Subject: delta robots for our wet-wipe lines

We build packing lines for wet wipes. Plastic lids arrive on a narrow track and have to be lifted, turned and set on the packs. Hand placing no longer keeps up. We need a ceiling-hung four-axis delta robot with a suction tool for the lids, 200 a year.

It should carry 3 kg at the tool flange over a working diameter of 800 mm. Our lids weigh up to 40 g. We want 120 a minute, moved about 300 mm, lifted by at least 100 mm, turned by up to half a turn either way and placed within 0.5 mm. If a tool catches on the track, the flange may be pulled down with 450 N.

The robot hangs in an open steel roof frame, into which we can weld the supports that you draw. The pick level is 1,070 mm under the frame's lower face. The robot may weigh 70 kg, and its fixed housing must stay inside a circle of 1,000 mm. Our other tools fit ISO 9409-1-31.5-4-M5. We supply 230 V, and vacuum and blow-off air through two 6 mm tubes, all from above.

The lines are hosed down, so we ask for IP65, at 5 to 35 °C. They run round the clock, so worn joints must be changed on the line with hand tools. The arms must not sink when power fails, and a trapped person must be freed with the drives off.

The robot should cost no more than 9,000 euros to build, without its control cabinet. As we understand it, you machine, weld and assemble in house, and have suppliers for sheet metal, forgings, mouldings, castings, extrusions, printed parts, gears, springs, composites, coatings and standard drives.

The designer's answer:

**What one lid asks of the machine**

1. **Load cases.** At 120 lids a minute I allow 0.2 s for each way. Even the shortest path, 0.36 m over a 100 mm lift, then needs 4 × 0.36 / 0.2² = 36 m/s² and a top speed of 3.6 m/s. Other cases are 3 kg at the flange, a 450 N pull, and an arm stalled at full torque.

**Reaching the track**

2. **Arm and rod lengths.** Flange and suction tool take 73 mm under the platform's ball plane, and the base stands 252 mm over the shoulders. The pick level is therefore 1,070 − 252 − 73 = 745 mm under the shoulders. I design for 770 mm at the rim. The farthest shoulder then has to span 925 mm. Arms of 245 mm with a 27 mm drop (246.5 mm to the ball line) and 700 mm rods span 946 mm. Rods of 650 mm would span 896 mm and fall short. The shoulders turn from 38° above level to 98° below.

**Turning the lid without carrying a motor**

3. **Fourth axis.** A motor and reducer on the platform would add 2.1 kg to about 3 kg of moving mass. I put them upright in the base and turn the tool through a telescope with two universal joints. A keyed ball spline passes the torque. Half a turn in 0.2 s needs 314 rad/s². With an assumed 0.01 kg m² that is 3.1 N m, against 12 N m rated and a 16 N m limit.

**Shoulders that fit the price**

4. **Drives.** With gravity, the moving mass asks 3 kg × (36 + 10) m/s² × 0.2465 m = 34 N m if one arm carries it all. Arm and rotor add about 0.1 kg m² × 146 rad/s² = 15 N m. A 750 W servo on a 20:1 planetary reducer gives 45 N m rated, 135 N m peak and 900°/s; the reducer is rated for 130 N m and 230 N m peak. Strain-wave reducers would have less play, but the price aim decides for planetary units with a flange output.

5. **Motors in line.** Each motor lies along its shoulder axis. The covers reach 430 mm from the centre, inside the 500 mm allowed. A folded belt drive would be shorter, but adds belts and tensioners for room that nobody needs.

6. **Power failure.** The 3.2 N m motor brakes hold 64 N m at each shoulder. A button under the base opens all three while the drives are off. On the cabinet's mains supply and a service key it would be dead in a power cut, and could leave someone trapped. So a 24 V battery in the cabinet feeds it whenever the drives are off, with no key; a charger that reports a weak battery must still be specified. Ten minutes with all three brakes open take 3 × 0.45 A × 1/6 h = 0.23 Ah of its 1.2 Ah. The arms sink as soon as the brakes open. The button's face therefore lies 3.7 mm deep in a 26 mm well, where a fingertip reaches it but a passing hand does not, and a sign beside it says to hold the platform up first.

**Rods that pull, push and come off by hand**

7. **Rods.** At the lower rim a shoulder at peak torque has a lever of only 106 mm on its rod pair: 135 / 0.106 = 1.27 kN. A twist of the platform can load one rod more than the other, so I size each for 1.2 kN. A 14 × 12 mm aluminium tube, 700 mm between balls, buckles at about 1.2 kN. Carbon tube at 100 GPa reaches 1.7 kN. Standard rolled tube with bonded ends costs less than moulded arms and rods.

8. **Ball joints.** Stainless 16 mm balls run dry in acetal liners. The rod's force acts sideways, across the socket's mouth, and the liner runs 1.2 mm straight past the ball's equator, so that force does not wedge the ball out. Two springs of 38 N close each end of a pair. Unhooked, they let the rods off.

9. **Ball studs.** At 1.2 kN the 28 mm overhang gives 34 N m. The M8 thread's 6.2 mm relief could not carry that alone. Tightened to 18 N m, the stud is clamped with about 11 kN, and its collar, a ring of 15 × 8 mm with a core radius of 2.4 mm, stays closed all round up to 11 kN × 2.4 mm = 26 N m, or 0.94 kN on the ball. Above that one edge lifts and the relief shares the bending, so its stress must be worked out and a stop at peak torque tested.

**Stopping before the telescope closes**

10. **Buffers.** Four polyurethane rings in the telescope are the upper end stop. The platform has 28 mm before it meets them and 26 mm in them. From 3.6 m/s at 13 g it stops in 51 mm. Three stalled drives push with 3 × 135 / 0.191 × 0.86 = 1.8 kN. The wrist reducer's bearings take 3 kN and the spindle's fixed bearing 2.7 kN.

**One housing for four drives**

11. **Base.** One A356 sand casting carries the drives, the roof bolts and the shoulder stops. It weighs about 21 kg; in iron it would be about 56 kg and break the mass limit. A weldment would need many fitted parts, and 200 a year do not pay for a die.

12. **Heat.** Washdown covers shut the motors in. An aluminium wedge and a soft pad on each side of a motor lead its heat to the cover, at about 0.18 K/W for the pair. I estimate 50 K over the room at rated torque.

**Air and leads**

13. **Routing.** Power, encoder and brake leads stay in the base and its motor covers and do not flex. Both air tubes run down a rear rod to a Y; one tube swings on to the platform. Two PTFE rings seal its way into the turning spindle, against vacuum and pressure alike.

**Making, at 200 a year**

- Base and motor covers: sand cast with 1.2 to 1.5° draft, milled, powder coated.
- Lid, connector plate and roof pads: laser cut from flat plate; the connector plate's seal groove is milled.
- Hubs, elbows, drive flanges, sockets and yokes: turned and milled aluminium; 7075-T6 for flanges, sockets and yokes.
- Platform and tool plate: milled 6061-T6. Cross blocks: milled 303 stainless.
- Nut sleeve, end ring, guide disc, bearing retainer and spindle cap: turned aluminium.
- Ball studs: turned from quenched and tempered 420 bar, polished.
- Spindle: 420, turned, induction hardened under the seals, ground.
- Liners and spring bushes: turned acetal. Rod springs: coiled stainless wire.
- Heat blocks: sawn. Tube clip and Y holder: printed PA12.
- Bought: servos, reducers, ball spline, carbon tubes, bearings, seals, buffers, connectors, air fittings and the sign at the release button.
- Brake board: FR4, made to our drawing.

**Assembly and service**

1. Bolt the base to its roof pads.
2. Fit shoulder reducers, then drive flanges and bonded arms, then motors, heat blocks and covers.
3. Fit wrist drive, brake board, release button with its sign, and lid. Plug the leads into the connector plate before letting it down.
4. Press the universal joints together on the bench. Hang upper joint, telescope and platform.
5. Spread each rod pair over its balls and hook the springs.
6. Fit tool and air tubes. Set the zeros with pins.

Each universal joint comes off as a unit by two pinch screws and one more: the tube's locating screw above, the spindle's screw below, which a key reaches through the cross.

**Check against the brief**

- 800 mm diameter: met (925 of 946 mm).
- 40 g lids: met; 0.04 kg × 46 m/s² = 1.8 N on cups that hold 22 N.
- Pick level and 100 mm lift: met; 125 mm up from the pick level over the whole circle.
- 3 kg: met on static torque, 6 kg × 9.81 × 0.2465 = 15 N m of 45; a load whose centre lies off the flange is to be tested. Loaded, the drives brake at only 5 to 7 g, so with more than the lid tool at the flange the controller holds upward speed to 2.2 m/s; at 5 g that stops in 2.2² / (2 × 49) = 49 mm of the 54.
- 120 lids a minute: to be tested; slanted rods at the rim and a rounded path raise the torque. Shoulder speed, already 837 of 900°/s, and mean torque against 45 N m must be worked out first.
- Half a turn each way: met, 360°.
- 0.5 mm: to be tested; each arcminute of reducer play moves an elbow 0.07 mm, so the reducer's order must limit it.
- 450 N pull: met at the spindle's bearing, which takes 2.7 kN; to be tested at the rim, where about 450 × 0.2465 = 111 N m on one arm can slip its 64 N m brake. The servo's maker must allow that.
- 70 kg: met by estimate, 62 kg.
- 1,000 mm circle: met, about 860 mm.
- Tool flange, 230 V and air tubes: met.
- IP65: to be tested. The telescope breathes through its hollow shaft and the platform has vents.
- 5 to 35 °C: to be tested; the motor frames may reach 85 °C, and the encoder's limit must be checked.
- Joints changed with hand tools: met for the ball joints and universal joints.
- Round the clock: not shown; the life of liners, spline and reducers must be worked out.
- No sinking: met, 64 N m of brake against 15 N m with 3 kg. Release with drives off: met, in a power cut too, from the cabinet's battery; the platform must be held up first, since the arms sink as soon as the brakes open.
- 9,000 euros: not costed; quotes must settle it. Planetary reducers, standard tubes and sand castings serve it.

Weak spots: the unladen upward stop has only 3 mm to spare and loses 3.6 mm for each millisecond that the drives lag, so it must be worked out with that lag and the buffers' force; the studs depend on their tightening torque, and pores may hide in the cheeks' thick places and the solid roof lugs, so the first casting must be cut open at both.

design.py (build123d, millimetres) builds the pieces and their assembly, and ends with product, the parts list, where each made piece names the folder of its shop programs. Its other words: bodies: what moves as one, the first standing still; joins: how the copies of a body hold; joints: a tree, each at 0 in the pose drawn; stops: copies that meet at the end of a range; loops: pins that close a linkage; couples: gears, screws, belts and cables; springs: their two ends; cables: drawn only; order: each copy with the way it comes from, and how far; show: about six seconds of the product at work; stands: false if it is held, hung or bolted down; mounted: what a wall, door or bench holds; yearly: how many are made in a year; spec: the ratings, loads, sizes and flows of such a product; drives: what moves each axis; tools: tool points with their payload; unit: two parts of one bought reducer or screw. Part 1 of 4:

FILE: design.py
"""Four-axis ceiling-mounted delta robot, 3 kg, 800 mm, with a suction tool for lids."""

import math
from collections import namedtuple

from build123d import *


# ---- Skeleton. A leg's frame has x outward, y along its shoulder axis toward its motor, z up
LEG_AZIMUTHS = (210, 330, 90)  # left, right and rear leg
SHOULDER_RADIUS = 157
ARM_LENGTH = 245  # along the tube, to the ball line
BALL_DROP = 27  # the ball line lies under the tube's axis
ROD_LENGTH = 700
ROD_SPACING = 100
PLATFORM_RADIUS = 45
ARM_POSE = (-2.5, 11, 39)  # degrees below level
ARM_UP, ARM_DOWN = -38, 98  # for a working space 800 across, 570 to 770 under the shoulders; in the middle its top and its floor lie 50 lower
TOP_CROSS_Z = 29  # upper universal joint, from the shoulder plane
LOW_CROSS_Z = 49  # lower universal joint, from the platform's ball plane
MAIN_RATIO, WRIST_RATIO = 20, 10

# ---- Shop sizes
EDGE = 0.5  # lead-in chamfers
DRAFT = 1.2
BOND, SPIGOT_PLAY = 0.25, 0.03  # play of a bonded and of a centring spigot
DOWEL_PRESS = 0.03  # a bought dowel's seat is reamed this much under size
Thread = namedtuple("Thread", "d pitch core clear")
M3, M4, M5, M6 = Thread(3, 0.5, 2.5, 3.4), Thread(4, 0.7, 3.3, 4.5), Thread(5, 0.8, 4.2, 5.5), Thread(6, 1, 5, 6.6)
M8, M12, M12_FINE = Thread(8, 1.25, 6.8, 9), Thread(12, 1.75, 10.2, 13.5), Thread(12, 1.5, 10.5, 12.5)
RUN_OUT = 2  # pitches drilled past a blind thread

# ---- Base casting, from the shoulder plane
FLOOR_Z, FLOOR_R, FLOOR_T = 75, 158, 12
CONE_TOP_Z, RIM_R = 152, 243
RIM_T, RIM_H = 21, 20  # the flange that the lid lies on
BASE_TOP = 252
BASE_WALL, BASE_FILLET = 8, 5
NICHE_X, NICHE_Z = 30, 127  # the bowl is cut back over each motor cover
CHEEK_IN, CHEEK_OUT, CHEEK_R = 60, 115, 76
OVAL = 26  # half the straight side of cover, boss and pocket
BOSS_R, BOSS_FACE = 75, 130
POCKET_R, POCKET_FLOOR, POCKET_FILLET = 57, 77, 3  # the core may stray 2 and leave the cover's seal its land
SEAT_D, SEAT_Y, PILOT_DEPTH, PILOT_LEAD = 119, 75, 25, 1
STOP_ANGLE, STOP_Y, STOP_FOOT, STOP_KNEE, STOP_TOP = 36, 34, 47, 70, 112  # the stop lug over each shoulder axis
ZERO_R, ZERO_D, ZERO_DEPTH = 64, 5, 10  # a setting pin through the rear dog into the cheek holds an arm level while its encoder is zeroed
DUCT_X, DUCT_W, DUCT_Z = 147, 102, 45  # cable duct from the bowl into the cheek
LUG_ANGLE, LUG_R, LUG_W, LUG_Z, LUG_CORNER = 25.5, 283, 92, 153, 12
ROOF_BOLT_R, ROOF_BOLT_GAP, ROOF_BOLT_L = 263, 57, 150
EAR_R, EAR_W, EAR_Z = 259, 30, 228  # for the lifting eyes
LID_SCREW_R, LID_SCREWS = 237, 12
GLAND_R, GLAND_ANGLES = 78, (38, 62)
EARTH_AT, BUTTON_AT = (-66, 40), (-72, -26)  # the brake release button looks down from the floor
BUTTON_WELL_D, BUTTON_SUNK = 26, 7  # its face lies 3.7 deep in a well, where only a fingertip presses it
SIGN_AT, SIGN_L, SIGN_W, SIGN_T = (-72, 12), 60, 40, 1  # beside the button, under the floor
REDUCER_TAPPED, COVER_TAPPED, LID_TAPPED, STANDOFF_TAPPED, EARTH_TAPPED = 8.5, 9.5, 13.5, 7.5, 8  # thread depths
BOARD_AT, BOARD_L, BOARD_W, BOARD_T, BOARD_INSET, STANDOFF_H = (0, -70), 84, 50, 1.6, 4.5, 10

# ---- Covers and plates
COVER_R, COVER_L, COVER_NOSE, COVER_ROOT, COVER_TAPER = 63, 260, 48, 2, 1.5
COVER_WALL, COVER_END_WALL = 5, 3.5  # thinner toward the dome, which freezes first
COVER_FLANGE_R, COVER_FLANGE_T, COVER_SCREW_R = 74, 4, 69.5
Seal = namedtuple("Seal", "cord width depth")  # an O-ring in its groove, between faces that meet metal to metal
COVER_SEAL, COVER_SEAL_R = Seal(2, 3, 1.5), 64.5  # also under the connector plate
LID_SEAL, LID_SEAL_D = Seal(3, 4, 2.3), 455
WRIST_SEAL = Seal(1.5, 2.2, 1.2)
LID_R, LID_T = 244, 4
PANEL_Y, PANEL_L, PANEL_W, PANEL_RIM, PANEL_SEAL_IN = 120, 224, 148, 20, 4  # connector plate
POWER_ROW, SIGNAL_ROW, SOCKET_STEP, SERVICE_ROW, SERVICE_STEP = 32, -4, 44, -36, 26
POWER_HOLE, SIGNAL_HOLE, AIR_HOLE = 20.2, 16.2, 14.2
UNION_FLANGE_D, UNION_SEAL, UNION_SEAL_WEB, UNION_SEAL_LIP = 23, (14.7, 22, 1.5), 17.3, 0.22  # a bonded seal M14 lies under each air union's flange
CONTACT_L, EARTH_LEAD = 6, 2  # the side that stays live has sockets, the other pins; the earth pin meets first
POWER_TAIL, SIGNAL_TAIL, LEAD_PLUG_L, LEAD_PLUG_NOSE = 12, 15, 26, 6  # the leads plug into the backs of the sockets
TOOTHED_T, LUG_T = 0.5, 0.8  # an earth lug lies on a toothed washer that bites bare metal
PAD_L, PAD_W, PAD_T, PAD_IN = 110, 46, 20, 17  # steel pads that are welded into the line's frame

# ---- Drives, along their axis from the output face
FLANGE_D, FLANGE_PILOT, FLANGE_PCD, FLANGE_HOLES = 63, 31.5, 50, 8  # ISO 9409-1-50-7-M6, dowel in the eighth place
REDUCER_PILOT, REDUCER_NOSE, REDUCER_FLANGE_D, REDUCER_FLANGE_T, REDUCER_PCD = 90, 30, 118, 7, 109
REDUCER_BODY_D, REDUCER_BODY_END, REDUCER_L = 95, 88, 118
WRIST_BODY_D, WRIST_PILOT, WRIST_PCD, WRIST_BODY_END, WRIST_L = 60, 40, 52, 46, 70
Servo = namedtuple("Servo", "square corner pilot pcd screw shaft shaft_l stator brake encoder front rear")
MAIN_SERVO = Servo(80, 101, 70, 90, M5, 19, 35, 98, 26, 21, (20, 47, 14), (15, 35, 11))
WRIST_SERVO = Servo(60, 80, 50, 70, M4, 14, 30, 72, 0, 20, (15, 35, 11), (10, 26, 8))
SERVO_FLANGE_T, CLAMP_W, CLAMP_BACK = 8, 13, 5
PLUG_W, PLUG_L, PLUG_STEP, PLUG_GRIP = 14, 20, 16, 0.04
PLUG_CODES = ((9, 7), (11, 4), (10, 5.5))  # the noses of the power, encoder and brake plug: none enters another's socket
HEAT_L, HEAT_W, HEAT_T, HEAT_AT = 80, 50, 12.5, -50  # a wedge on each side of a main motor leads its heat to the cover: 0.18 K/W for both
HEAT_PAD_T = 5  # the cover squeezes this soft pad by a quarter, which takes up the casting's scatter

# ---- Upper arm, along its tube from the shoulder axis
HUB_R, HUB_FLAT, HUB_WELL_D, HUB_WELL_Y = 43, 31, 62, -5
ARM_TUBE_D, ARM_TUBE_BORE, ARM_TUBE_FROM, ARM_TUBE_TO = 60, 55, 72, 213
ARM_SPIGOT, ARM_HOLLOW_D, HUB_HOLLOW_TO = 30, 48, 42
BAR_R, BAR_HALF, BAR_BLEND, ELBOW_END_T = 9, 22, 4.5, 22
SPACER_D, SPACER_SPIGOT, SPACER_BORE = 60, 3, 20
DOG_W, DOG_R, DOG_CORNER, DOG_BLEND = 16, 70, 2, 6.5
HEEL_T, HEEL_R = 11, 47  # outside the reducer's nose the dogs reach toward the cheek
BUMPER_R, BUMPER_Z, BUMPER_D, BUMPER_H, BUMPER_STUD, BUMPER_TAPPED = 57, 1, 20, 15, 10, 11.5  # 7.5 MPa at peak torque, 14 J at half height
OVERRUN = 2  # degrees from the end of the range to the stop

# ---- Ball joints and rods
BALL_D, STUD_NECK_D, STUD_COLLAR_D, STUD_COLLAR_L, STUD_FLATS, STUD_THREAD_L = 16, 8, 15, 5, 13, 14
STUD_RELIEF_D, STUD_RELIEF_L, STUD_RELIEF_R, STUD_RAMP = 6.2, 3, 0.6, 30  # the stud is tightened to 18 N m, so that its collar carries the bending
ROD_D, ROD_BORE = 14, 12
SOCKET_R, SOCKET_OFFSET, SOCKET_NECK_D, SOCKET_SHANK_D, SOCKET_BLEND = 11, 2.5, 11, 14.4, 8
SOCKET_TAPER_TO, SOCKET_L, SOCKET_SPIGOT, SOCKET_HOLLOW_D = 42, 65, 20, 8
SOCKET_FACE_D, SOCKET_RELIEF_D, SOCKET_RELIEF, SOCKET_VENT_D = 22, 11, 9, 2.5
LINER_D, LINER_L, LINER_BACK_D, LINER_PLAY, PLASTIC_PRESS = 18, 6.2, 11, 0.16, 0.09  # pressing in takes up that much of the play
LINER_LIP = 1.2  # straight, past the ball's equator: the rod's force bears there and doesn't wedge the ball out
PIN_AT, PIN_D, PIN_GRIP, PIN_PLAY, PIN_HEAD_D, PIN_HEAD_T, PIN_TAIL = 34, 4, 28.6, 0.02, 7, 1.5, 2
CLIP_GROOVE_D, CLIP_D, CLIP_T = 3.2, 7, 0.6  # DIN 6799 3.2
BUSH_D, BUSH_BORE, BUSH_L, BUSH_GROOVE_D, BUSH_GROOVE_W, BUSH_END_PLAY = 9, 4.1, 7, 7, 2, 0.1  # the bushes roll on their pin
SPRING_D, SPRING_WIRE, SPRING_COILS, SPRING_FREE = 11, 1.5, 39, 81  # free length over the hooks; 1.33 N/mm, 38 N as fitted

# ---- Platform and tool, from the ball plane
DISC_R, DISC_Z, LOBE_H, LOBE_ROUND, LOBE_BLEND = 37, -14, 8, 6, 5
HOUSING_D, HOUSING_Z = 56, -44
Bearing = namedtuple("Bearing", "bore d width land ball rows")  # land: across the inner ring
SPINDLE_BEARING, BEARING_Z = Bearing(15, 32, 13, 20.4, 4, (3.75, 9.25)), -8  # fixed: both its rings are clamped, and it takes 2.7 kN either way
LOW_BEARING, LOW_BEARING_Z = Bearing(20, 32, 7, 23.8, 3.5, (3.5,)), -37  # floating: its outer ring slides in an H7 seat
SEAT_PRESS, JOURNAL_PRESS = 0.02, 0.01  # the upper seat is N7, the lower journal m5
RETAINER_D, RETAINER_BORE, RETAINER_T, RETAINER_PCD, RETAINER_GAP = 50, 28, 3, 40, 0.2  # clamps the fixed bearing's outer ring
GALLERY_Z, GALLERY_D, GALLERY_L, LAND_D, LAND_L, LAND_LEAD = -19, 24, 5, 20.3, 1.4, 0.3
GLIDE_SEAL, GLIDE_T = Seal(1.8, 2.2, 1.45), 1  # a PTFE ring on an O-ring, on each side of the gallery, seals both ways and runs dry
TRACK_D, TRACK_HRC, TRACK_DEPTH = 19.97, 52, 1.5  # the seals' track is hardened and ground to f7
VENT_D, VENT_ANGLE, VENT_Z = 2.5, 150, -10  # the room between each seal and its bearing is open to the air
DRAIN_ANGLE, DRAIN_Z, DRAIN_BORE, DRAIN_TAPPED = -10, -28, 2, 7.5  # the lower room breathes through this screw
WAIST_D, WAIST_L, WAIST_RAMP, RAMP_L = 19, 3.5, 1.25, 2.5  # the seals pass shoulder and cross hole over ramps
SPINDLE_NOSE_D, ABUTMENT_D, LOW_ABUTMENT_D, RELIEF_W, RELIEF_T = 13.9, 18, 23, 1.5, 0.2
AIR_ANGLE, AIR_Z, AIR_FLAT, RISER_R, PLUG_TAPPED = 30, -7, 36.5, 21, 5.2  # the air enters the rim from the side, under the yoke and the rods
BANJO_D, BANJO_H, BANJO_AXIS, BANJO_L, BANJO_SLOPE = 10.5, 13, 7.5, 18.5, 15  # its tube leaves along the rim, sloping down
EYE_D, EYE_BORE = 9.4, 6.2  # an eye before each push-in mouth takes the swinging tube's side load
CLIP_FROM, CLIP_TO, CLIP_FOOT_T, CLIP_PLAY, CLIP_SCREW, CLIP_TAPPED = 21, 29, 3, 0.2, (34.5, 24.5), 6  # along the tube from the banjo's bolt
TOOL_ZERO_D, TOOL_ZERO_Z, TOOL_ZERO_DEPTH = 3, -41.5, 5  # a setting pin through the platform into the tool flange gives the fourth axis its zero
TEE_R, TEE_L, TEE_STEM_L, TEE_HOLE_Z, TEE_AT, TEE_TURN = 6, 38, 16, 28, 56, 10  # both air tubes meet in a Y on the rod's outer side, that far up from the lower ball
HOLDER_T, HOLDER_FROM, HOLDER_EYE_L, HOLDER_TOP, HOLDER_WEB, SADDLE_L = 3.5, 45, 7, 105, (8, 16), 20  # the Y's bracket, from the lower ball
TOOL_Z, TOOL_FLANGE_D, TOOL_FLANGE_T, TOOL_PCD, TOOL_PILOT, TOOL_PILOT_L = -46, 40, 7.5, 31.5, 20, 3  # ISO 9409-1-31.5-4-M5
SPINDLE_HEX, YOKE_NOSE_D, SPINDLE_AIR_D, CAP_GAP = 12, 19, 4, 1
PLATE_L, PLATE_W, PLATE_T, PLATE_CORNER, PLATE_HOLES = 108, 90, 9, 2, (76, 68)
PLATE_WELL_D, PLATE_SEAL_D, PLATE_SEAL_DEPTH, PLATE_BOSS_D = 10, 16, 1.4, 14
PORT_TAPPED, GAUGE_TAPPED, CUP_TAPPED, SPINDLE_TAPPED = 7, 5.4, 6.4, 13  # thread depths
CUP_X, CUP_BOSS_H, CUP_H, GAUGE_X = 20, 4, 14, -38

# ---- Universal joints and telescope, from a joint's centre
YOKE_D, YOKE_L, YOKE_ROOT, YOKE_GAP, YOKE_FLAT, YOKE_FLAT_TO, SHAFT_YOKE_FLAT_TO = 40, 58, 28, 22, 19, 16, 40
YOKE_EAR_R, YOKE_NECK_W, YOKE_BLEND, YOKE_SCREW_AT, YOKE_FLOOR = 9, 14, 6.5, 8.5, 32
KEY_HOLE_D = 5  # through yoke and cross a hexagon key reaches the spindle's screw
NEEDLE_CUP, CUP_DEPTH, CROSS_W, CROSS_T, CROSS_CORNER = (8, 12, 8), 7.1, YOKE_GAP - 0.2, 14, 3
TRUNNION_L, CROSS_BUSH_D, CROSS_BUSH_L = 14, 8, 12  # all four trunnions stop on a bush in the block's middle
CROSS_SEAL, CROSS_SEAL_D = Seal(1.5, 1.8, 1.2), 11.6  # an O-ring closes the mouth of each needle bearing
CUP_SEAT_D, CUP_LEAD, TRUNNION_SEAT_D = 11.96, 0.3, 7.97  # undersize reamers for the bought cups and pins
DRIVE_YOKE_BODY, DRIVE_YOKE_L, DRIVE_YOKE_HUB_D, DRIVE_YOKE_FLOOR = 44, 52, 30, 30
SPINDLE_YOKE_BODY, CAP_T, CAP_SINK_D = 40, 5, 11.4
TUBE_CUP_D, TUBE_FROM, TUBE_BAND_D, TUBE_BAND_FROM, TUBE_PLAY = 50, 31, 68, 38, 0.05
TUBE_SCREW_SEAT, TUBE_SCREW_SPOT_D = 33, 9
SLIT_END_D = 5  # the band's cross slit ends in a round hole under each ear
Pinch = namedtuple("Pinch", "thread y z slit_y slit_z")  # every yoke has a slit hub that one screw draws shut
DRIVE_PINCH, TUBE_PINCH = Pinch(M6, 10, 37, 0, 27), Pinch(M5, 26.5, 48, 21, 46)
SHAFT_PINCH, SPINDLE_PINCH = Pinch(M6, 10, 48, 0, 27), Pinch(M5, 10, 34, 0, 27)
PINCH_SEAT, PINCH_L, PINCH_TAPPED, SLIT_W, SAW_D = 9.5, 20, 21.5, 1.5, 63
TUBE_D, TUBE_BORE, TUBE_TO = 45, 41, 481
SHAFT_D, SHAFT_L, SHAFT_GROOVE_R = 16, 464, 1.5
SHAFT_TAPPED, SHAFT_MOUTH_D, SHAFT_MOUTH_L = 18, 8.5, 4  # the thread's mouth is bored out, so that the guide screw's head seats on the disc
NUT_D, NUT_L, NUT_OIL_D, KEY_W, KEY_L, KEY_SUNK, KEY_PLAY = 31, 50, 2, 3.5, 17.5, 2, 0.2  # ball spline nut of size 16, with its key
SLEEVE_LIP, SLEEVE_MOUTH, SLEEVE_FLANGE_T = 2, 27, 2
RING_D, RING_T, RING_BORE = 47, 3, 17
RING_PCD, RING_SINK_D, RING_TAPPED = 36, 6.8, 8
GUIDE_D, GUIDE_T, GUIDE_RECESS, GUIDE_VENT_R, GUIDE_VENT_D = 40, 7, 2, 14, 4
BAND_W, BAND_T, BAND_PLAY, BREATHER_D = 4, 1.5, 0.1, 3  # the tube breathes down the hollow shaft
BUFFER_BORE, BUFFER_H, BUFFER_GRIP, TOP_BUFFERS, LOW_BUFFER_H = 20, 10, 0.2, 4, 3  # the stack gives 26 and takes about 25 J
HOSE_D, TIES = 6, ((72, 0), (225, 0), (305, 30), (385, 60), (465, 45), (545, 0))  # along the rod, and round it
COUPLER_D, COUPLER_L, COUPLER_AT, COUPLER_SEAT = 12, 40, (92, 140), (-12.5, 4.7)  # each air tube parts at a push-in coupler, one under the other

# ---- Cables in the base, from the shoulder plane
POWER_D, SIGNAL_D, BRAKE_D, BEND_RADIUS = 8, 6, 4.5, 3.6  # the radius in diameters
POWER_LEVELS, SIGNAL_LEVELS = (156, 172, 146, 134), (186, 164, 194, 128)  # left, right, rear and wrist motor
BRAKE_LEVEL, BOARD_LEVEL, AIR_LEVELS, AIR_LOOP, CABLE_Y, CABLE_Z = 140, 130, (205, 125), 100, 95, 58
BOARD_PLUGS = ((-36, 7), (-36, -7), (-18, -18), (18, -18), (0, -18))  # supply, button, left, right and rear brake
HOSE_LOOPS = ([((140, 110, -15), (1, 1.2, -0.2)), ((195, 225, -70), (-0.3, 1, -0.8))], [((135, 125, -6), (1, 1.1, -0.1)), ((188, 242, -72), (-0.8, 0.9, -0.7))])
HOSE_BOW = (((71, 74, -32), (-0.4, 0.4, -0.85)), ((48, 86, -49), (-1, 0.2, -0.1)), ((21, 79, -38), (-0.5, -0.55, 0.65)))  # 175 of free tube, from eye to eye, swing behind the lower ball joint

# ---- Worked out from the sizes
UP, DOWN = (Align.CENTER, Align.CENTER, Align.MIN), (Align.CENTER, Align.CENTER, Align.MAX)
SLOPE = math.tan(math.radians(DRAFT))
FLOOR_TOP = FLOOR_Z + FLOOR_T
OUTPUT_Y = SEAT_Y - REDUCER_NOSE
SPACER_T = OUTPUT_Y - HUB_FLAT
STUD_L = ROD_SPACING / 2 - BAR_HALF
STUD_TAPPED = STUD_THREAD_L + 3
ELBOW_END = ARM_LENGTH + BAR_R
SPRING_Y = (PIN_GRIP - BUSH_L) / 2 - BUSH_END_PLAY
HOOK_R = BUSH_GROOVE_D / 2 + SPRING_WIRE
SPRING_L = ROD_SPACING + 2 * HOOK_R  # as fitted, over the hooks
DOG_ANGLES = (90 + ARM_UP - OVERRUN - STOP_ANGLE, 90 + ARM_DOWN + OVERRUN + STOP_ANGLE)  # from the arm
BEARING_TOP = BEARING_Z + SPINDLE_BEARING.width
RETAINER_FLOOR = BEARING_TOP - RETAINER_GAP
GLIDE_GROOVE_D = round(TRACK_D) + 2 * (GLIDE_T + GLIDE_SEAL.depth)
GLIDE_ZS = [GALLERY_Z + side * (GALLERY_L / 2 + LAND_L + GLIDE_SEAL.width / 2) for side in (1, -1)]
LAND_TOP, LAND_FOOT = (z + side * (GLIDE_SEAL.width / 2 + LAND_L) for z, side in zip(GLIDE_ZS, (1, -1)))
TRACK_TOP, TRACK_FOOT = BEARING_Z - EDGE - RAMP_L, LOW_BEARING_Z + LOW_BEARING.width + EDGE
SPINDLE_AIR_DEPTH = GALLERY_Z + WAIST_L - TOOL_Z
TEE_X = ROD_D / 2 + 2 * TEE_R  # from the rod's axis to the stem
RECESS_DEPTH, WELL_DEPTH = TOOL_PILOT_L + 0.2, TOOL_PILOT_L + PLATE_T - 2
SPINDLE_TOP = LOW_CROSS_Z - YOKE_ROOT - CAP_GAP  # the screw, at 4 N m, clamps cap, yoke and one inner ring on the spindle's shoulder, past the balls; then the pinch screw is shut
SLEEVE_L, KEYWAY_TO = NUT_L + SLEEVE_LIP, NUT_D / 2 - KEY_SUNK + KEY_W + KEY_PLAY
BAND_ROOT_D = TUBE_BORE - BAND_PLAY - 2 * BAND_T
CROSS_SLIT_Z = TUBE_BAND_FROM - SLIT_W / 2


def polar(r, angle):
    return r * math.cos(math.radians(angle)), r * math.sin(math.radians(angle))


def circle_of(d, count, start=0):
    return [polar(d / 2, start + 360 * k / count) for k in range(count)]


def corners_of(length, width):
    return [(x * length / 2, y * width / 2) for x, y in ((1, 1), (-1, 1), (-1, -1), (1, -1))]


COVER_SCREWS = [(0, OVAL + COVER_SCREW_R), *corners_of(2 * COVER_SCREW_R, 2 * OVAL), (0, -OVAL - COVER_SCREW_R)]
REDUCER_SCREWS = circle_of(REDUCER_PCD, 8, 22.5)
FLANGE_DOWEL, *FLANGE_SCREWS = circle_of(FLANGE_PCD, FLANGE_HOLES, 180)
WRIST_SCREWS = circle_of(WRIST_PCD, 4, 45)
LID_SPOTS = circle_of(2 * LID_SCREW_R, LID_SCREWS)
ROOF_SPOTS = [tuple(Vector(ROOF_BOLT_R, s * ROOF_BOLT_GAP / 2).rotate(Axis.Z, a + LUG_ANGLE))[:2] for a in LEG_AZIMUTHS for s in (-1, 1)]
EYE_SPOTS = [polar(EAR_R, a + LUG_ANGLE + 60) for a in LEG_AZIMUTHS]
GLAND_SPOTS = [polar(GLAND_R, a) for a in GLAND_ANGLES]
BOARD_HOLES = corners_of(BOARD_L - 2 * BOARD_INSET, BOARD_W - 2 * BOARD_INSET)
STANDOFF_SPOTS = [(BOARD_AT[0] + x, BOARD_AT[1] + y) for x, y in BOARD_HOLES]
PANEL_SCREWS = [(x * (PANEL_L - PANEL_RIM) / 2, y * (PANEL_W - PANEL_RIM) / 2) for x in (-1, 0, 1) for y in (-1, 0, 1) if x or y]
SOCKET_COLUMNS = [k * SOCKET_STEP for k in (-0.5, -1.5, 1.5, 0.5)]  # left, right, rear and wrist motor
EARTH_SPOT, SUPPLY_SPOT, *AIR_SPOTS = [(k * SERVICE_STEP, SERVICE_ROW) for k in (-3, -2, 3, 2)]
POWER_SPOTS = [(x, POWER_ROW) for x in SOCKET_COLUMNS]
SIGNAL_SPOTS = [(x, SIGNAL_ROW) for x in SOCKET_COLUMNS]
ZERO_SPOT = polar(ZERO_R, DOG_ANGLES[1])
ZERO_Y = CHEEK_IN - SLOPE * ZERO_SPOT[1]
RING_SCREWS = circle_of(RING_PCD, 4, 45)
RETAINER_SCREWS = circle_of(RETAINER_PCD, 4, AIR_ANGLE + 45)
HOSE_SEATS = [(-ROD_D / 2 - HOSE_D / 2, side * (HOSE_D / 2 + 0.2)) for side in (1, -1)]
TOOL_SCREWS, TOOL_DOWEL = circle_of(TOOL_PCD, 4, 45), (0, TOOL_PCD / 2)


# ---- Sketches and features that several pieces share


def outline(points, plane=Plane.XZ):
    """A closed sketch through the points; a third number is the radius of an arc to that point, positive clockwise."""
    with BuildSketch(plane) as sketch:
        with BuildLine():
            for a, b in zip(points, [*points[1:], points[0]]):
                RadiusArc(a[:2], b[:2], b[2]) if len(b) == 3 else Line(a[:2], b[:2])
        make_face()
    return sketch.sketch


def ring_section(bore, d, z0, z1):
    return outline([(bore / 2, z0), (d / 2, z0), (d / 2, z1), (bore / 2, z1)])


def oval(r, plane=Plane.XY):
    with BuildSketch(plane) as sketch:
        SlotCenterToCenter(2 * OVAL, 2 * r, rotation=90)
    return sketch.sketch


def point_of(d, angle=140):
    return d / 2 / math.tan(math.radians(angle / 2))


def hole_shapes(plane, spots, section):
    with BuildPart(mode=Mode.PRIVATE) as hole:
        revolve(outline(section))
    return [hole.part.solid().moved(plane.location * Pos(spot)) for spot in spots]


def holes(plane, spots, d, depth, pointed=False):
    """Holes from the plane, against its normal."""
    return hole_shapes(plane, spots, [(0, 0), (d / 2, 0), (d / 2, -depth), (0, -depth - pointed * point_of(d))])


def tapped_holes(plane, spots, thread, depth):
    """Blind tapped holes, with the drill's run-out."""
    r, core, drilled = thread.d / 2, thread.core / 2, depth + RUN_OUT * thread.pitch
    return hole_shapes(plane, spots, [(0, 0), (r, 0), (r, -depth), (core, -depth), (core, -drilled), (0, -drilled - point_of(thread.core))])


def drill(plane, spots, d, depth, pointed=False):
    add(holes(plane, spots, d, depth, pointed), mode=Mode.SUBTRACT)


def tap(plane, spots, thread, depth):
    add(tapped_holes(plane, spots, thread, depth), mode=Mode.SUBTRACT)


def facing(z):
    """The plane at that height, looking down."""
    return Plane((0, 0, z), x_dir=(1, 0, 0), z_dir=(0, 0, -1))


def drive_plane(y):
    """In a leg's frame: the plane square to the shoulder axis, x outward, y up, looking toward the arm."""
    return Plane((SHOULDER_RADIUS, y, 0), x_dir=(1, 0, 0), z_dir=(0, -1, 0))


# ---- Base


def cheek():
    """The cheek that hangs under the bowl and carries one drive, in its leg's frame."""
    low, lean = -OVAL - CHEEK_R - BASE_WALL, SLOPE * (LUG_Z + BASE_WALL + OVAL)
    top, (dx, dz) = LUG_Z + BASE_WALL, polar(CHEEK_R, -DRAFT)
    with BuildPart() as part:
        side = [(-CHEEK_R - lean, top), (-dx, dz - OVAL), (0, -OVAL - CHEEK_R, -CHEEK_R), (dx, dz - OVAL, -CHEEK_R), (CHEEK_R + lean, top)]
        extrude(outline(side, drive_plane(0)), amount=2 * CHEEK_OUT, dir=(0, 1, 0))
        wedge = [(CHEEK_IN - SLOPE * low, low), (CHEEK_OUT + SLOPE * low, low), (CHEEK_OUT + SLOPE * top, top), (CHEEK_IN - SLOPE * top, top)]
        extrude(outline(wedge, Plane.YZ), amount=2 * RIM_R, dir=(1, 0, 0), mode=Mode.INTERSECT)
        inner = part.faces().filter_by(GeomType.PLANE).sort_by(Axis.Y)[0]
        fillet(inner.edges().sort_by(Axis.Z)[:-1], BASE_FILLET)
    return part.part


def niche(wall=0):
    """The room over one motor cover, or that room with its wall."""
    with BuildPart() as part:
        with BuildSketch(Plane.XY.offset(NICHE_Z + wall)):
            with Locations((NICHE_X - wall, CHEEK_OUT + SLOPE * NICHE_Z - wall)):
                Rectangle(RIM_R, RIM_R, align=Align.MIN)
        extrude(amount=FLOOR_Z - BASE_WALL - NICHE_Z - wall, taper=-DRAFT)
        fillet(part.edges().group_by(Axis.Z)[-1] + part.edges().group_by(Axis.Z)[1], BASE_FILLET + wall)
    return part.part


def bowl_room():
    """The inside of the bowl."""
    run = (RIM_R - FLOOR_R) / (CONE_TOP_Z - FLOOR_Z)
    foot = FLOOR_R + run * FLOOR_T - BASE_WALL * math.hypot(1, run)
    wall, mouth, ledge = RIM_R - BASE_WALL, RIM_R - RIM_T, BASE_TOP - RIM_H
    with BuildPart() as room:
        revolve(outline([(0, FLOOR_TOP), (foot, FLOOR_TOP), (wall, FLOOR_TOP + (wall - foot) / run), (wall, ledge - wall + mouth), (mouth, ledge), (mouth, BASE_TOP), (0, BASE_TOP)]))
        fillet(room.edges().filter_by(GeomType.CIRCLE).sort_by(Axis.Z)[:2], 3 * BASE_FILLET)
        add(on_legs(niche(BASE_WALL)), mode=Mode.SUBTRACT)
    return room.part


def duct():
    """The cable duct from the bowl down into one cheek's pocket."""
    with BuildPart() as part:
        with BuildSketch(Plane.XY.offset(DUCT_Z)):
            with Locations((DUCT_X, (POCKET_FLOOR + CHEEK_OUT - BASE_WALL) / 2 + 1)):
                RectangleRounded(DUCT_W - 6, CHEEK_OUT - BASE_WALL - POCKET_FLOOR - 4, BASE_FILLET)
        extrude(amount=LUG_Z + BASE_WALL - DUCT_Z, taper=-DRAFT)
    return part.part


def cheek_pocket(past=0):
    """The cored pocket for the reducer's flange and the cables."""
    with BuildPart() as part:
        extrude(oval(POCKET_R, drive_plane(POCKET_FLOOR)), amount=POCKET_FLOOR - BOSS_FACE - past, taper=-DRAFT)
        fillet(part.faces().sort_by(Axis.Y)[0].edges(), POCKET_FILLET)
    return part.part


def stop_lug():
    """Each flank lies square to the bumper that meets it."""
    half = lambda z: z * math.tan(math.radians(STOP_ANGLE)) - (DOG_W / 2 + BUMPER_H) / math.cos(math.radians(STOP_ANGLE))
    side = [(half(STOP_FOOT), STOP_FOOT), (half(STOP_KNEE), STOP_KNEE), (half(STOP_KNEE) + SLOPE * (STOP_TOP - STOP_KNEE), STOP_TOP)]
    back = CHEEK_IN + BASE_WALL
    with BuildPart() as lug:
        extrude(outline([*side, *((-x, z) for x, z in side[::-1])], drive_plane(0)), amount=back, dir=(0, 1, 0))
        front = [(STOP_Y, STOP_FOOT), (back, STOP_FOOT), (back, STOP_TOP), (STOP_Y - SLOPE * (STOP_TOP - STOP_FOOT), STOP_TOP)]
        extrude(outline(front, Plane.YZ), amount=RIM_R, dir=(1, 0, 0), mode=Mode.INTERSECT)
    return lug.part


def leg_features():
    """Cheek, stop lug, cover boss, roof lug and lifting ear of one leg."""
    with BuildPart() as part:
        add([cheek(), stop_lug()])
        extrude(oval(BOSS_R, drive_plane(BOSS_FACE)), amount=BOSS_FACE - CHEEK_OUT + BASE_FILLET)
        with BuildSketch(Plane.XY.offset(LUG_Z).rotated((0, 0, LUG_ANGLE))):
            with Locations((LUG_R, 0)):
                RectangleRounded(LUG_W, LUG_W, LUG_CORNER, align=(Align.MAX, Align.CENTER))
        extrude(amount=BASE_TOP - LUG_Z, taper=-DRAFT)
        with BuildSketch(Plane.XY.offset(EAR_Z).rotated((0, 0, LUG_ANGLE + 60))):
            with Locations((EAR_R - EAR_W / 2, 0)):
                SlotCenterToCenter(EAR_W, EAR_W)
        extrude(amount=BASE_TOP - EAR_Z, taper=-DRAFT)
    return part.part


def on_legs(*parts):
    return [solid.rotate(Axis.Z, azimuth) for part in parts for solid in part.solids() for azimuth in LEG_AZIMUTHS]


def base_outside():
    """The base's outer shape, still solid."""
    with BuildPart() as casting:
        revolve(outline([(0, FLOOR_Z), (FLOOR_R, FLOOR_Z), (RIM_R, CONE_TOP_Z), (RIM_R + SLOPE * (BASE_TOP - CONE_TOP_Z), BASE_TOP), (0, BASE_TOP)]))
        fillet(casting.edges().filter_by(GeomType.CIRCLE).sort_by(Axis.Z)[:2], 4 * BASE_FILLET)
        add(on_legs(niche()), mode=Mode.SUBTRACT)
        add(on_legs(leg_features()))
    return casting.part


def make_base():
    top, floor = Plane.XY.offset(BASE_TOP), Plane.XY.offset(FLOOR_TOP)
    face, seat = (Plane(drive_plane(y).location * Rot(0, 180, 0)) for y in (BOSS_FACE, SEAT_Y))
    pilot, groove = REDUCER_PILOT / 2, (LID_SEAL_D + LID_SEAL.cord) / 2
    drive_seat = [
        cheek_pocket(),
        *holes(face, [(0, 0)], SEAT_D, BOSS_FACE - SEAT_Y),
        *hole_shapes(seat, [(0, 0)], [(0, 0), (pilot + PILOT_LEAD, 0), (pilot, -PILOT_LEAD), (pilot, -PILOT_DEPTH), (0, -PILOT_DEPTH)]),
        *tapped_holes(seat, REDUCER_SCREWS, M5, REDUCER_TAPPED),
        *tapped_holes(face, COVER_SCREWS, M4, COVER_TAPPED),
        *hole_shapes(drive_plane(ZERO_Y), [ZERO_SPOT], [(0, 1), (ZERO_D / 2, 1), (ZERO_D / 2, -ZERO_DEPTH), (0, -ZERO_DEPTH - point_of(ZERO_D, 118))]),
    ]
    from_above = [
        *holes(top, ROOF_SPOTS, M12.clear, BASE_TOP - LUG_Z),
        *holes(top, EYE_SPOTS, M8.d, BASE_TOP - EAR_Z),
        *tapped_holes(top, LID_SPOTS, M5, LID_TAPPED),
        *hole_shapes(top, [(0, 0)], [(groove + side * LID_SEAL.width / 2, -z) for side, z in ((-1, 0), (1, 0), (1, LID_SEAL.depth), (-1, LID_SEAL.depth))]),
        *hole_shapes(floor, [(0, 0)], [(0, 0), *((WRIST_PILOT / 2 + r, -z) for r, z in ((WRIST_SEAL.width, 0), (WRIST_SEAL.width, WRIST_SEAL.depth), (0, WRIST_SEAL.depth), (0, FLOOR_T))), (0, -FLOOR_T)]),
        *holes(floor, WRIST_SCREWS, M5.clear, FLOOR_T),
        *holes(floor, GLAND_SPOTS, M12_FINE.d, FLOOR_T),
        *holes(floor, [BUTTON_AT], SIGNAL_HOLE, FLOOR_T),
        *holes(Plane.XY.offset(FLOOR_Z + BUTTON_SUNK), [BUTTON_AT], BUTTON_WELL_D, BUTTON_SUNK),
        *tapped_holes(floor, STANDOFF_SPOTS, M3, STANDOFF_TAPPED),
        *tapped_holes(floor, [EARTH_AT], M4, EARTH_TAPPED),
    ]
    with BuildPart() as base:
        add(base_outside())
        add([bowl_room(), *on_legs(duct())], mode=Mode.SUBTRACT)
        add(on_legs(*drive_seat) + from_above, mode=Mode.SUBTRACT)
    return base.part


def capsule(r, length, nose, taper):
    with BuildPart() as body:
        extrude(oval(r), amount=length, taper=taper)
        fillet(body.faces().sort_by(Axis.Z)[-1].edges(), nose)
    return body.part


def cover_room():
    return capsule(COVER_R - COVER_WALL, COVER_L - COVER_END_WALL, COVER_NOSE - COVER_END_WALL, DRAFT)


def cover_blank():
    with BuildPart() as blank:
        add(capsule(COVER_R, COVER_L, COVER_NOSE, COVER_TAPER))
        extrude(oval(COVER_FLANGE_R), amount=COVER_FLANGE_T, taper=DRAFT)
        fillet(blank.faces().filter_by(Plane.XY).sort_by(Axis.Z)[1].inner_wires()[0].edges(), COVER_ROOT)
    return blank.part


def cover_seal_line():
    return oval(COVER_SEAL_R).wire()


def plate_seal_line():
    with BuildSketch() as sketch:
        RectangleRounded(PANEL_L - 2 * PANEL_SEAL_IN, PANEL_W - 2 * PANEL_SEAL_IN, PANEL_RIM / 2 - PANEL_SEAL_IN)
    return sketch.sketch.wire()


def cut_groove(line):
    """An O-ring's groove along that line, in the face at z = 0."""
    outer, inner = (line.offset_2d(side * COVER_SEAL.width / 2) for side in (1, -1))
    extrude(Face(outer, [inner]), amount=COVER_SEAL.depth, dir=(0, 0, 1), mode=Mode.SUBTRACT)


def make_motor_cover():
    with BuildPart() as cover:
        add(cover_blank())
        add(cover_room(), mode=Mode.SUBTRACT)
        cut_groove(cover_seal_line())
        drill(Plane.XY.offset(COVER_FLANGE_T), COVER_SCREWS, M4.clear, COVER_FLANGE_T)
    return cover.part


def make_heat_block():
    """Its flat side lies on the motor at z = 0; the other follows the cover's draft, and falls toward +x."""
    rise = SLOPE * HEAT_L / 2
    with BuildPart() as block:
        extrude(outline([(-HEAT_L / 2, 0), (HEAT_L / 2, 0), (HEAT_L / 2, HEAT_T - rise), (-HEAT_L / 2, HEAT_T + rise)]), amount=HEAT_W / 2, both=True)
    return block.part


def make_lid():
    with BuildPart() as lid:
        with BuildSketch():
            Circle(LID_R)
            with Locations(*LID_SPOTS):
                Circle(M5.clear / 2, mode=Mode.SUBTRACT)
            with Locations((0, PANEL_Y)):
                RectangleRounded(PANEL_L - 2 * PANEL_RIM, PANEL_W - 2 * PANEL_RIM, PANEL_RIM / 2, mode=Mode.SUBTRACT)
                with Locations(*PANEL_SCREWS):
                    Circle(M4.d / 2, mode=Mode.SUBTRACT)
        extrude(amount=LID_T)
    return lid.part


def connector_blank():
    with BuildPart() as plate:
        with BuildSketch():
            RectangleRounded(PANEL_L, PANEL_W, PANEL_RIM / 2)
            for spots, d in (([*PANEL_SCREWS, EARTH_SPOT], M4.clear), (POWER_SPOTS, POWER_HOLE), ([*SIGNAL_SPOTS, SUPPLY_SPOT], SIGNAL_HOLE), (AIR_SPOTS, AIR_HOLE)):
                with Locations(*spots):
                    Circle(d / 2, mode=Mode.SUBTRACT)
        extrude(amount=LID_T)
    return plate.part


def make_connector_plate():
    with BuildPart() as plate:
        add(connector_blank())
        cut_groove(plate_seal_line())
    return plate.part


def make_roof_pad():
    with BuildPart() as pad:
        with BuildSketch():
            with Locations((PAD_W / 2 - PAD_IN, 0)):
                RectangleRounded(PAD_W, PAD_L, BASE_FILLET)
            with GridLocations(0, ROOF_BOLT_GAP, 1, 2):
                Circle(M12.clear / 2, mode=Mode.SUBTRACT)
        extrude(amount=PAD_T)
    return pad.part


def make_brake_board():
    with BuildPart() as board:
        with BuildSketch():
            Rectangle(BOARD_L, BOARD_W)
            with Locations(*BOARD_HOLES):
                Circle(3.2 / 2, mode=Mode.SUBTRACT)
        extrude(amount=BOARD_T)
    return board.part


# ---- Upper arm. Hub and elbow: z along the tube, y along the shoulder axis, +x toward the ball line


def drive_flange_outline():
    with BuildSketch() as sketch:
        Circle(SPACER_D / 2)
        with Locations(*[Rot(0, 0, angle) * Pos(DOG_R / 2, 0) for angle in DOG_ANGLES]):
            RectangleRounded(DOG_R, DOG_W, DOG_CORNER)
        fillet([v for v in sketch.vertices() if abs(math.hypot(v.X, v.Y) - SPACER_D / 2) < 0.01 and abs(v.Y) > 0.01], DOG_BLEND)
    return sketch.sketch


def bumper_planes():
    """The flank of each dog that looks toward the stop lug."""
    return [Plane(Rot(0, 0, angle) * Pos(BUMPER_R, side * DOG_W / 2, BUMPER_Z) * Rot(-90 * side, 0, 0)) for angle, side in zip(DOG_ANGLES, (1, -1))]


def make_drive_flange():
    """Spacer between reducer and hub, with the two dogs that carry the bumpers."""
    with BuildPart() as flange:
        extrude(Pos(0, 0, -HEEL_T) * drive_flange_outline(), amount=HEEL_T + SPACER_T)
        drill(facing(-HEEL_T), [(0, 0)], 2 * HEEL_R, HEEL_T)
        r, top = (FLANGE_PILOT - SPIGOT_PLAY) / 2, SPACER_T + SPACER_SPIGOT
        revolve(outline([(0, -SPACER_SPIGOT), (r - EDGE, -SPACER_SPIGOT), (r, EDGE - SPACER_SPIGOT), (r, top - EDGE), (r - EDGE, top), (0, top)]))
        Hole(SPACER_BORE / 2)
        drill(Plane.XY.offset(SPACER_T), FLANGE_SCREWS, M6.clear, SPACER_T)
        drill(Plane.XY.offset(SPACER_T), [FLANGE_DOWEL], 6 - DOWEL_PRESS, SPACER_T)
        drill(Plane.XY.offset(SPACER_T), [ZERO_SPOT], ZERO_D, SPACER_T + HEEL_T)
        for plane in bumper_planes():
            tap(plane, [(0, 0)], M6, BUMPER_TAPPED)
    return flange.part


def hub_outside():
    """From the ball's pole to the spigot's end: the neck is a cone that touches the ball."""
    r, spigot, end = ARM_TUBE_D / 2, (ARM_TUBE_BORE - BOND) / 2, ARM_TUBE_FROM + ARM_SPIGOT
    touch = math.degrees(math.atan2(ARM_TUBE_FROM, r) - math.acos(HUB_R / math.hypot(ARM_TUBE_FROM, r)))
    return [(0, -HUB_R), (*polar(HUB_R, touch), -HUB_R), (r, ARM_TUBE_FROM), (spigot, ARM_TUBE_FROM), (spigot, end - 1), (spigot - EDGE, end)]


def make_arm_hub():
    end, side = ARM_TUBE_FROM + ARM_SPIGOT, lambda y: Plane((0, y, 0), x_dir=(0, 0, 1), z_dir=(0, -1, 0))
    with BuildPart() as hub:
        revolve(outline([*hub_outside(), (ARM_HOLLOW_D / 2, end), (ARM_HOLLOW_D / 2, HUB_HOLLOW_TO), (0, HUB_HOLLOW_TO)]))
        split(bisect_by=side(HUB_FLAT))
        drill(side(-HUB_R), [(0, 0)], HUB_WELL_D, HUB_R + HUB_WELL_Y)
        drill(side(HUB_WELL_Y), [(0, 0)], FLANGE_PILOT, HUB_R)
        drill(side(HUB_WELL_Y), FLANGE_SCREWS, M6.clear, HUB_R)
        drill(side(HUB_WELL_Y), [FLANGE_DOWEL], 6, HUB_R)
    return hub.part


def bar_side():
    """The cross bar's outline, seen along it, where it stands out of the elbow: (x, z) from its blend to the end face."""
    reach = BAR_R + BAR_BLEND
    across = ARM_TUBE_D / 2 + 0.2 + BAR_BLEND - BALL_DROP
    back = math.sqrt(reach**2 - across**2)
    touch = (BALL_DROP + across * BAR_R / reach, ARM_LENGTH - back * BAR_R / reach)
    return [(BALL_DROP + across - BAR_BLEND, ARM_LENGTH - back), (*touch, BAR_BLEND), (BALL_DROP, ELBOW_END, -BAR_R)]


def elbow_end_outline():
    with BuildSketch() as sketch:
        Circle(ARM_TUBE_D / 2)
        Rectangle(BALL_DROP + BAR_R + 1, 2 * BAR_HALF, align=(Align.MIN, Align.CENTER))
        fillet([v for v in sketch.vertices() if abs(abs(v.Y) - BAR_HALF) < 0.01 and v.X < BALL_DROP], BAR_BLEND + 1)
    return sketch.sketch


def elbow_outside():
    """From the spigot's end to the cross bar."""
    r, spigot, start = ARM_TUBE_D / 2, (ARM_TUBE_BORE - BOND) / 2, ARM_TUBE_TO - ARM_SPIGOT
    return [(spigot - EDGE, start), (spigot, start + 1), (spigot, ARM_TUBE_TO), (r, ARM_TUBE_TO), (r, bar_side()[0][1])]


def stud_seat(face):
    """Tapped for a ball stud; the drill meets the one from the other side."""
    drill(face, [(0, 0)], M8.core, BAR_HALF)
    drill(face, [(0, 0)], M8.d, STUD_TAPPED)


def make_elbow():
    start, floor, bar_from = ARM_TUBE_TO - ARM_SPIGOT, ELBOW_END - ELBOW_END_T, bar_side()[0][1]
    with BuildPart() as elbow:
        revolve(outline([(0, floor), (ARM_HOLLOW_D / 2, floor), (ARM_HOLLOW_D / 2, start), *elbow_outside(), (0, bar_from)]))
        extrude(Pos(0, 0, bar_from) * elbow_end_outline(), amount=ELBOW_END - bar_from)
        extrude(outline([*bar_side(), (ARM_TUBE_D, ELBOW_END), (ARM_TUBE_D, bar_from)]), amount=ARM_TUBE_D, both=True, mode=Mode.SUBTRACT)
        for way in (1, -1):
            face = Plane((BALL_DROP, way * BAR_HALF, ARM_LENGTH), x_dir=(1, 0, 0), z_dir=(0, way, 0))
            drill(face.offset(BAR_R), [(0, 0)], STUD_COLLAR_D + 1, BAR_R)
            stud_seat(face)
    return elbow.part


# ---- Ball joints


def ball_and_neck(ball_r, neck_r, radius, end):
    """From the pole of a ball about the origin, through the blend at its neck and along a cone to the end."""
    r = neck_r + radius
    z, share = math.sqrt((ball_r + radius) ** 2 - r**2), ball_r / (ball_r + radius)
    dr, dz = polar(radius, math.degrees(math.atan2(end[1] - z, end[0] - r) + math.acos(radius / math.dist(end, (r, z)))))
    return [(0, -ball_r), (r * share, z * share, -ball_r), (r + dr, z + dz, radius), end]


def stud_outside():
    """From the ball's pole to the collar's face."""
    collar = STUD_COLLAR_D / 2
    return [*ball_and_neck(BALL_D / 2, STUD_NECK_D / 2, 2.5, (collar, STUD_L - STUD_COLLAR_L)), (collar, STUD_L)]


def stud_thread():
    """From the collar's face to the thread's end, with its relief."""
    r, root, blend = M8.d / 2, STUD_RELIEF_D / 2, STUD_RELIEF_R
    start, end, ramp = STUD_L + STUD_RELIEF_L, STUD_L + STUD_THREAD_L, (r - root) / math.tan(math.radians(STUD_RAMP))
    return [(root + blend, STUD_L), (root, STUD_L + blend, blend), (root, start - ramp), (r, start), (r, end - 1), (r - 1, end)]


def make_ball_stud():
    with BuildPart() as stud:
        revolve(outline([*stud_outside(), *stud_thread(), (0, STUD_L + STUD_THREAD_L)]))
        with Locations((0, 0, STUD_L)), GridLocations(STUD_FLATS + 4, 0, 2, 1):
            Box(4, BALL_D, STUD_L / 2, align=DOWN, mode=Mode.SUBTRACT)  # spanner flats
    return stud.part


def socket_outside():
    """From the head's pole to the shoulder that meets the tube."""
    return [*ball_and_neck(SOCKET_R, SOCKET_NECK_D / 2, SOCKET_BLEND, (SOCKET_SHANK_D / 2, SOCKET_TAPER_TO)), (SOCKET_SHANK_D / 2, SOCKET_L)]

def socket_spigot():
    r, end = (ROD_BORE - BOND) / 2, SOCKET_L + SOCKET_SPIGOT
    return [(r, SOCKET_L), (r, end - 1), (r - EDGE, end)]


def make_socket():
    """The ball's centre lies SOCKET_OFFSET beside the tube's axis, and the spring pin on the line between the balls."""
    end, face = SOCKET_L + SOCKET_SPIGOT, Plane.YZ.offset(SOCKET_OFFSET)
    with BuildPart() as socket:
        revolve(outline([*socket_outside(), *socket_spigot(), (0, end)]))
        drill(Plane.XY.offset(end), [(0, 0)], SOCKET_HOLLOW_D, end - SOCKET_TAPER_TO, pointed=True)
        drill(face.offset(LINER_LIP + SOCKET_R), [(0, 0)], SOCKET_FACE_D, SOCKET_R)
        drill(face.offset(LINER_LIP), [(0, 0)], LINER_D, LINER_LIP + LINER_L)
        drill(face, [(0, 0)], SOCKET_RELIEF_D, SOCKET_RELIEF)
        drill(face, [(0, 0)], SOCKET_VENT_D, 2 * SOCKET_R)
        drill(Plane.XZ.offset(SOCKET_R), [(SOCKET_OFFSET, PIN_AT)], PIN_D, 2 * SOCKET_R)
    return socket.part


def liner_inside():
    """From the mouth to the open back."""
    r, back = (BALL_D + LINER_PLAY) / 2, LINER_BACK_D / 2
    return [(r, LINER_LIP), (r, 0), (back, -math.sqrt(r**2 - back**2), r), (back, -LINER_L)]


def make_liner():
    r = (LINER_D + PLASTIC_PRESS) / 2
    with BuildPart() as liner:
        revolve(outline([*liner_inside(), (r - EDGE, -LINER_L), (r, EDGE - LINER_L), (r, LINER_LIP)]))
    return liner.part


def make_spring_bush():
    with BuildPart() as bush:
        revolve(ring_section(BUSH_BORE, BUSH_D, -BUSH_L / 2, BUSH_L / 2))
        revolve(ring_section(BUSH_GROOVE_D, BUSH_D, -BUSH_GROOVE_W / 2, BUSH_GROOVE_W / 2), mode=Mode.SUBTRACT)
    return bush.part


def make_rod_spring():
    hook, start = HOOK_R - SPRING_WIRE / 2, (SPRING_FREE - (SPRING_COILS + 1) * SPRING_WIRE) / 2
    with BuildPart() as spring:
        revolve(ring_section(SPRING_D - 2 * SPRING_WIRE, SPRING_D, start, SPRING_L - start))
        for end, way in ((0, 1), (SPRING_L, -1)):
            middle = end + way * HOOK_R
            with BuildLine(Plane.XZ) as wire:
                Line((hook, end + way * (start + SPRING_WIRE)), (hook, middle))
                ThreePointArc((hook, middle), (0, middle - way * hook), (-hook, middle))
            with BuildSketch(Plane.XY.offset(end + way * (start + SPRING_WIRE))):
                with Locations((hook, 0)):
                    Circle(SPRING_WIRE / 2)
            sweep(path=wire.line)
    return spring.part


# ---- Platform, spindle and tool


def platform_outline():
    with BuildSketch() as sketch:
        Circle(DISC_R)
        with PolarLocations(0, 3, LEG_AZIMUTHS[2]):
            Rectangle(PLATFORM_RADIUS + LOBE_H, 2 * BAR_HALF, align=(Align.MIN, Align.CENTER))
        inner = [v for v in sketch.vertices() if abs(math.hypot(v.X, v.Y) - DISC_R) < 0.01]
        fillet(inner, LOBE_BLEND)
    return sketch.sketch


def platform_inside():
    """From the top down: recess for the retainer, fixed bearing's seat, vented room; then the seals' land, floating bearing's seat, room for the tool flange."""
    recess, seat, vent, land = RETAINER_D / 2 + EDGE, (SPINDLE_BEARING.d - SEAT_PRESS) / 2, RETAINER_BORE / 2, LAND_D / 2
    low, room = LOW_BEARING.d / 2, TOOL_FLANGE_D / 2 + 1
    upper = [(recess, LOBE_H), (recess, RETAINER_FLOOR), (seat + EDGE, RETAINER_FLOOR), (seat, RETAINER_FLOOR - EDGE), (seat, BEARING_Z), (vent, BEARING_Z), (vent, LAND_TOP), (land, LAND_TOP)]
    lower = [(land, LAND_FOOT + LAND_LEAD), (land + LAND_LEAD, LAND_FOOT), (low, LAND_FOOT), (low, LOW_BEARING_Z - EDGE), (low + EDGE, LOW_BEARING_Z - 1), (room, LOW_BEARING_Z - 1), (room, HOUSING_Z)]
    return upper, lower


def platform_grooves():
    """The two seals' grooves and the air gallery between them: diameter, middle, width."""
    return [*((GLIDE_GROOVE_D, z, GLIDE_SEAL.width) for z in GLIDE_ZS), (GALLERY_D, GALLERY_Z, GALLERY_L)]


def platform_outside():
    """From the housing's lower end up to the lobes."""
    r = HOUSING_D / 2
    return [(r - 1, HOUSING_Z), (r, HOUSING_Z + 1), (r, DISC_Z), (DISC_R - 3, DISC_Z), (DISC_R, DISC_Z + 3), (DISC_R, -LOBE_H)]


def stud_planes():
    """The six faces of the platform that take a ball stud."""
    return [Plane(Rot(0, 0, a) * Pos(PLATFORM_RADIUS, way * BAR_HALF, 0) * Rot(-90 * way, 0, 0)) for a in LEG_AZIMUTHS for way in (-1, 1)]


def radial_plane(angle, r, z):
    return Plane((*polar(r, angle), z), x_dir=(0, 0, 1), z_dir=(*polar(1, angle), 0))


def platform_galleries():
    """From the air port in to the riser, down the riser, and across into the gallery: mouth, thread, length, thread depth."""
    riser = Plane((*polar(RISER_R, AIR_ANGLE), RETAINER_FLOOR))
    return [(radial_plane(AIR_ANGLE, AIR_FLAT, AIR_Z), M5, AIR_FLAT - RISER_R, PORT_TAPPED),
            (riser, M4, RETAINER_FLOOR - GALLERY_Z + 1, PLUG_TAPPED),
            (radial_plane(AIR_ANGLE, HOUSING_D / 2, GALLERY_Z), M4, (HOUSING_D - GALLERY_D) / 2 + EDGE, PLUG_TAPPED)]


def platform_vents():
    """From outside into the room under the upper and over the lower bearing: mouth, length."""
    return [(radial_plane(VENT_ANGLE, DISC_R, VENT_Z), DISC_R - RETAINER_BORE / 2 + EDGE), (radial_plane(DRAIN_ANGLE, HOUSING_D / 2, DRAIN_Z), (HOUSING_D - LOW_BEARING.d) / 2 + EDGE)]


def clip_seat():
    """Under the rear lobe."""
    return facing(-LOBE_H).shift_origin(Vector(*CLIP_SCREW, -LOBE_H).rotate(Axis.Z, AIR_ANGLE))


def make_platform():
    upper, lower = platform_inside()
    with BuildPart() as platform:
        extrude(platform_outline(), amount=LOBE_H, both=True)
        fillet([e for e in platform.edges().filter_by(GeomType.LINE) if abs(e.length - 2 * BAR_HALF) < 0.01], LOBE_ROUND)
        revolve(outline([(0, HOUSING_Z), *platform_outside(), (0, -LOBE_H)]))
        revolve(outline([(0, LOBE_H), *upper, *lower, (0, HOUSING_Z)]), mode=Mode.SUBTRACT)
        for d, z, width in platform_grooves():
            revolve(ring_section(0, d, z - width / 2, z + width / 2), mode=Mode.SUBTRACT)
        with Locations(Rot(0, 0, AIR_ANGLE) * Pos(AIR_FLAT, 0, 0)):
            Box(DISC_R - AIR_FLAT + 1, 2 * LOBE_H, -2 * DISC_Z, align=(Align.MIN, Align.CENTER, Align.CENTER), mode=Mode.SUBTRACT)
        for plane in stud_planes():
            stud_seat(plane)
        for plane, size, length, depth in platform_galleries():
            drill(plane, [(0, 0)], size.core, length, pointed=True)
            drill(plane, [(0, 0)], size.d, depth)
        for plane, length in platform_vents():
            drill(plane, [(0, 0)], VENT_D, length)
        tap(platform_vents()[1][0], [(0, 0)], M4, DRAIN_TAPPED)
        tap(Plane.XY.offset(RETAINER_FLOOR), RETAINER_SCREWS, M3, RING_TAPPED)
        tap(clip_seat(), [(0, 0)], M3, CLIP_TAPPED)
        drill(radial_plane(0, HOUSING_D / 2, TOOL_ZERO_Z), [(0, 0)], TOOL_ZERO_D, HOUSING_D / 2)
    return platform.part


def retainer_outside():
    """From the top down."""
    r = RETAINER_D / 2
    return [(r - EDGE, RETAINER_T), (r, RETAINER_T - EDGE), (r, 0)]


def make_bearing_retainer():
    with BuildPart() as ring:
        revolve(outline([(RETAINER_BORE / 2, RETAINER_T), *retainer_outside(), (RETAINER_BORE / 2, 0)]))
        with Locations(Plane.XY.offset(RETAINER_T)), Locations(*RETAINER_SCREWS):
            CounterSinkHole(M3.clear / 2, RING_SINK_D / 2, counter_sink_angle=90)
    return ring.part


def spindle_rounds():
    """What is ground, from the top down: upper journal, seals' track, lower journal; diameter, top, foot."""
    return [(SPINDLE_BEARING.bore, BEARING_TOP - EDGE - 1, BEARING_Z), (TRACK_D, TRACK_TOP, TRACK_FOOT), (LOW_BEARING.bore + JOURNAL_PRESS, TRACK_FOOT, LOW_BEARING_Z)]


def spindle_outside():
    """From the top down to the tool face, without waist and reliefs."""
    high, track, low = ([(d / 2, top), (d / 2, foot)] for d, top, foot in spindle_rounds())
    nose, flange, back = SPINDLE_NOSE_D / 2, TOOL_FLANGE_D / 2, TOOL_Z + TOOL_FLANGE_T
    return [(nose - 1.5, SPINDLE_TOP), (nose, SPINDLE_TOP - 1.5), (nose, BEARING_TOP - EDGE), *high, (ABUTMENT_D / 2, BEARING_Z), (ABUTMENT_D / 2, BEARING_Z - EDGE), *track, *low,
            (LOW_ABUTMENT_D / 2, LOW_BEARING_Z), (LOW_ABUTMENT_D / 2, back), (flange - EDGE, back), (flange, back - EDGE), (flange, TOOL_Z + EDGE), (flange - EDGE, TOOL_Z)]


def spindle_waist():
    """From the top down."""
    r, top, foot = TRACK_D / 2, GALLERY_Z + WAIST_L / 2, GALLERY_Z - WAIST_L / 2
    return [(r, top + WAIST_RAMP), (WAIST_D / 2, top), (WAIST_D / 2, foot), (r, foot - WAIST_RAMP)]


def spindle_reliefs():
    """Where the wheel runs out at each bearing's shoulder: root diameter, foot."""
    return [(bearing.bore - 2 * RELIEF_T, z) for bearing, z in ((SPINDLE_BEARING, BEARING_Z), (LOW_BEARING, LOW_BEARING_Z))]
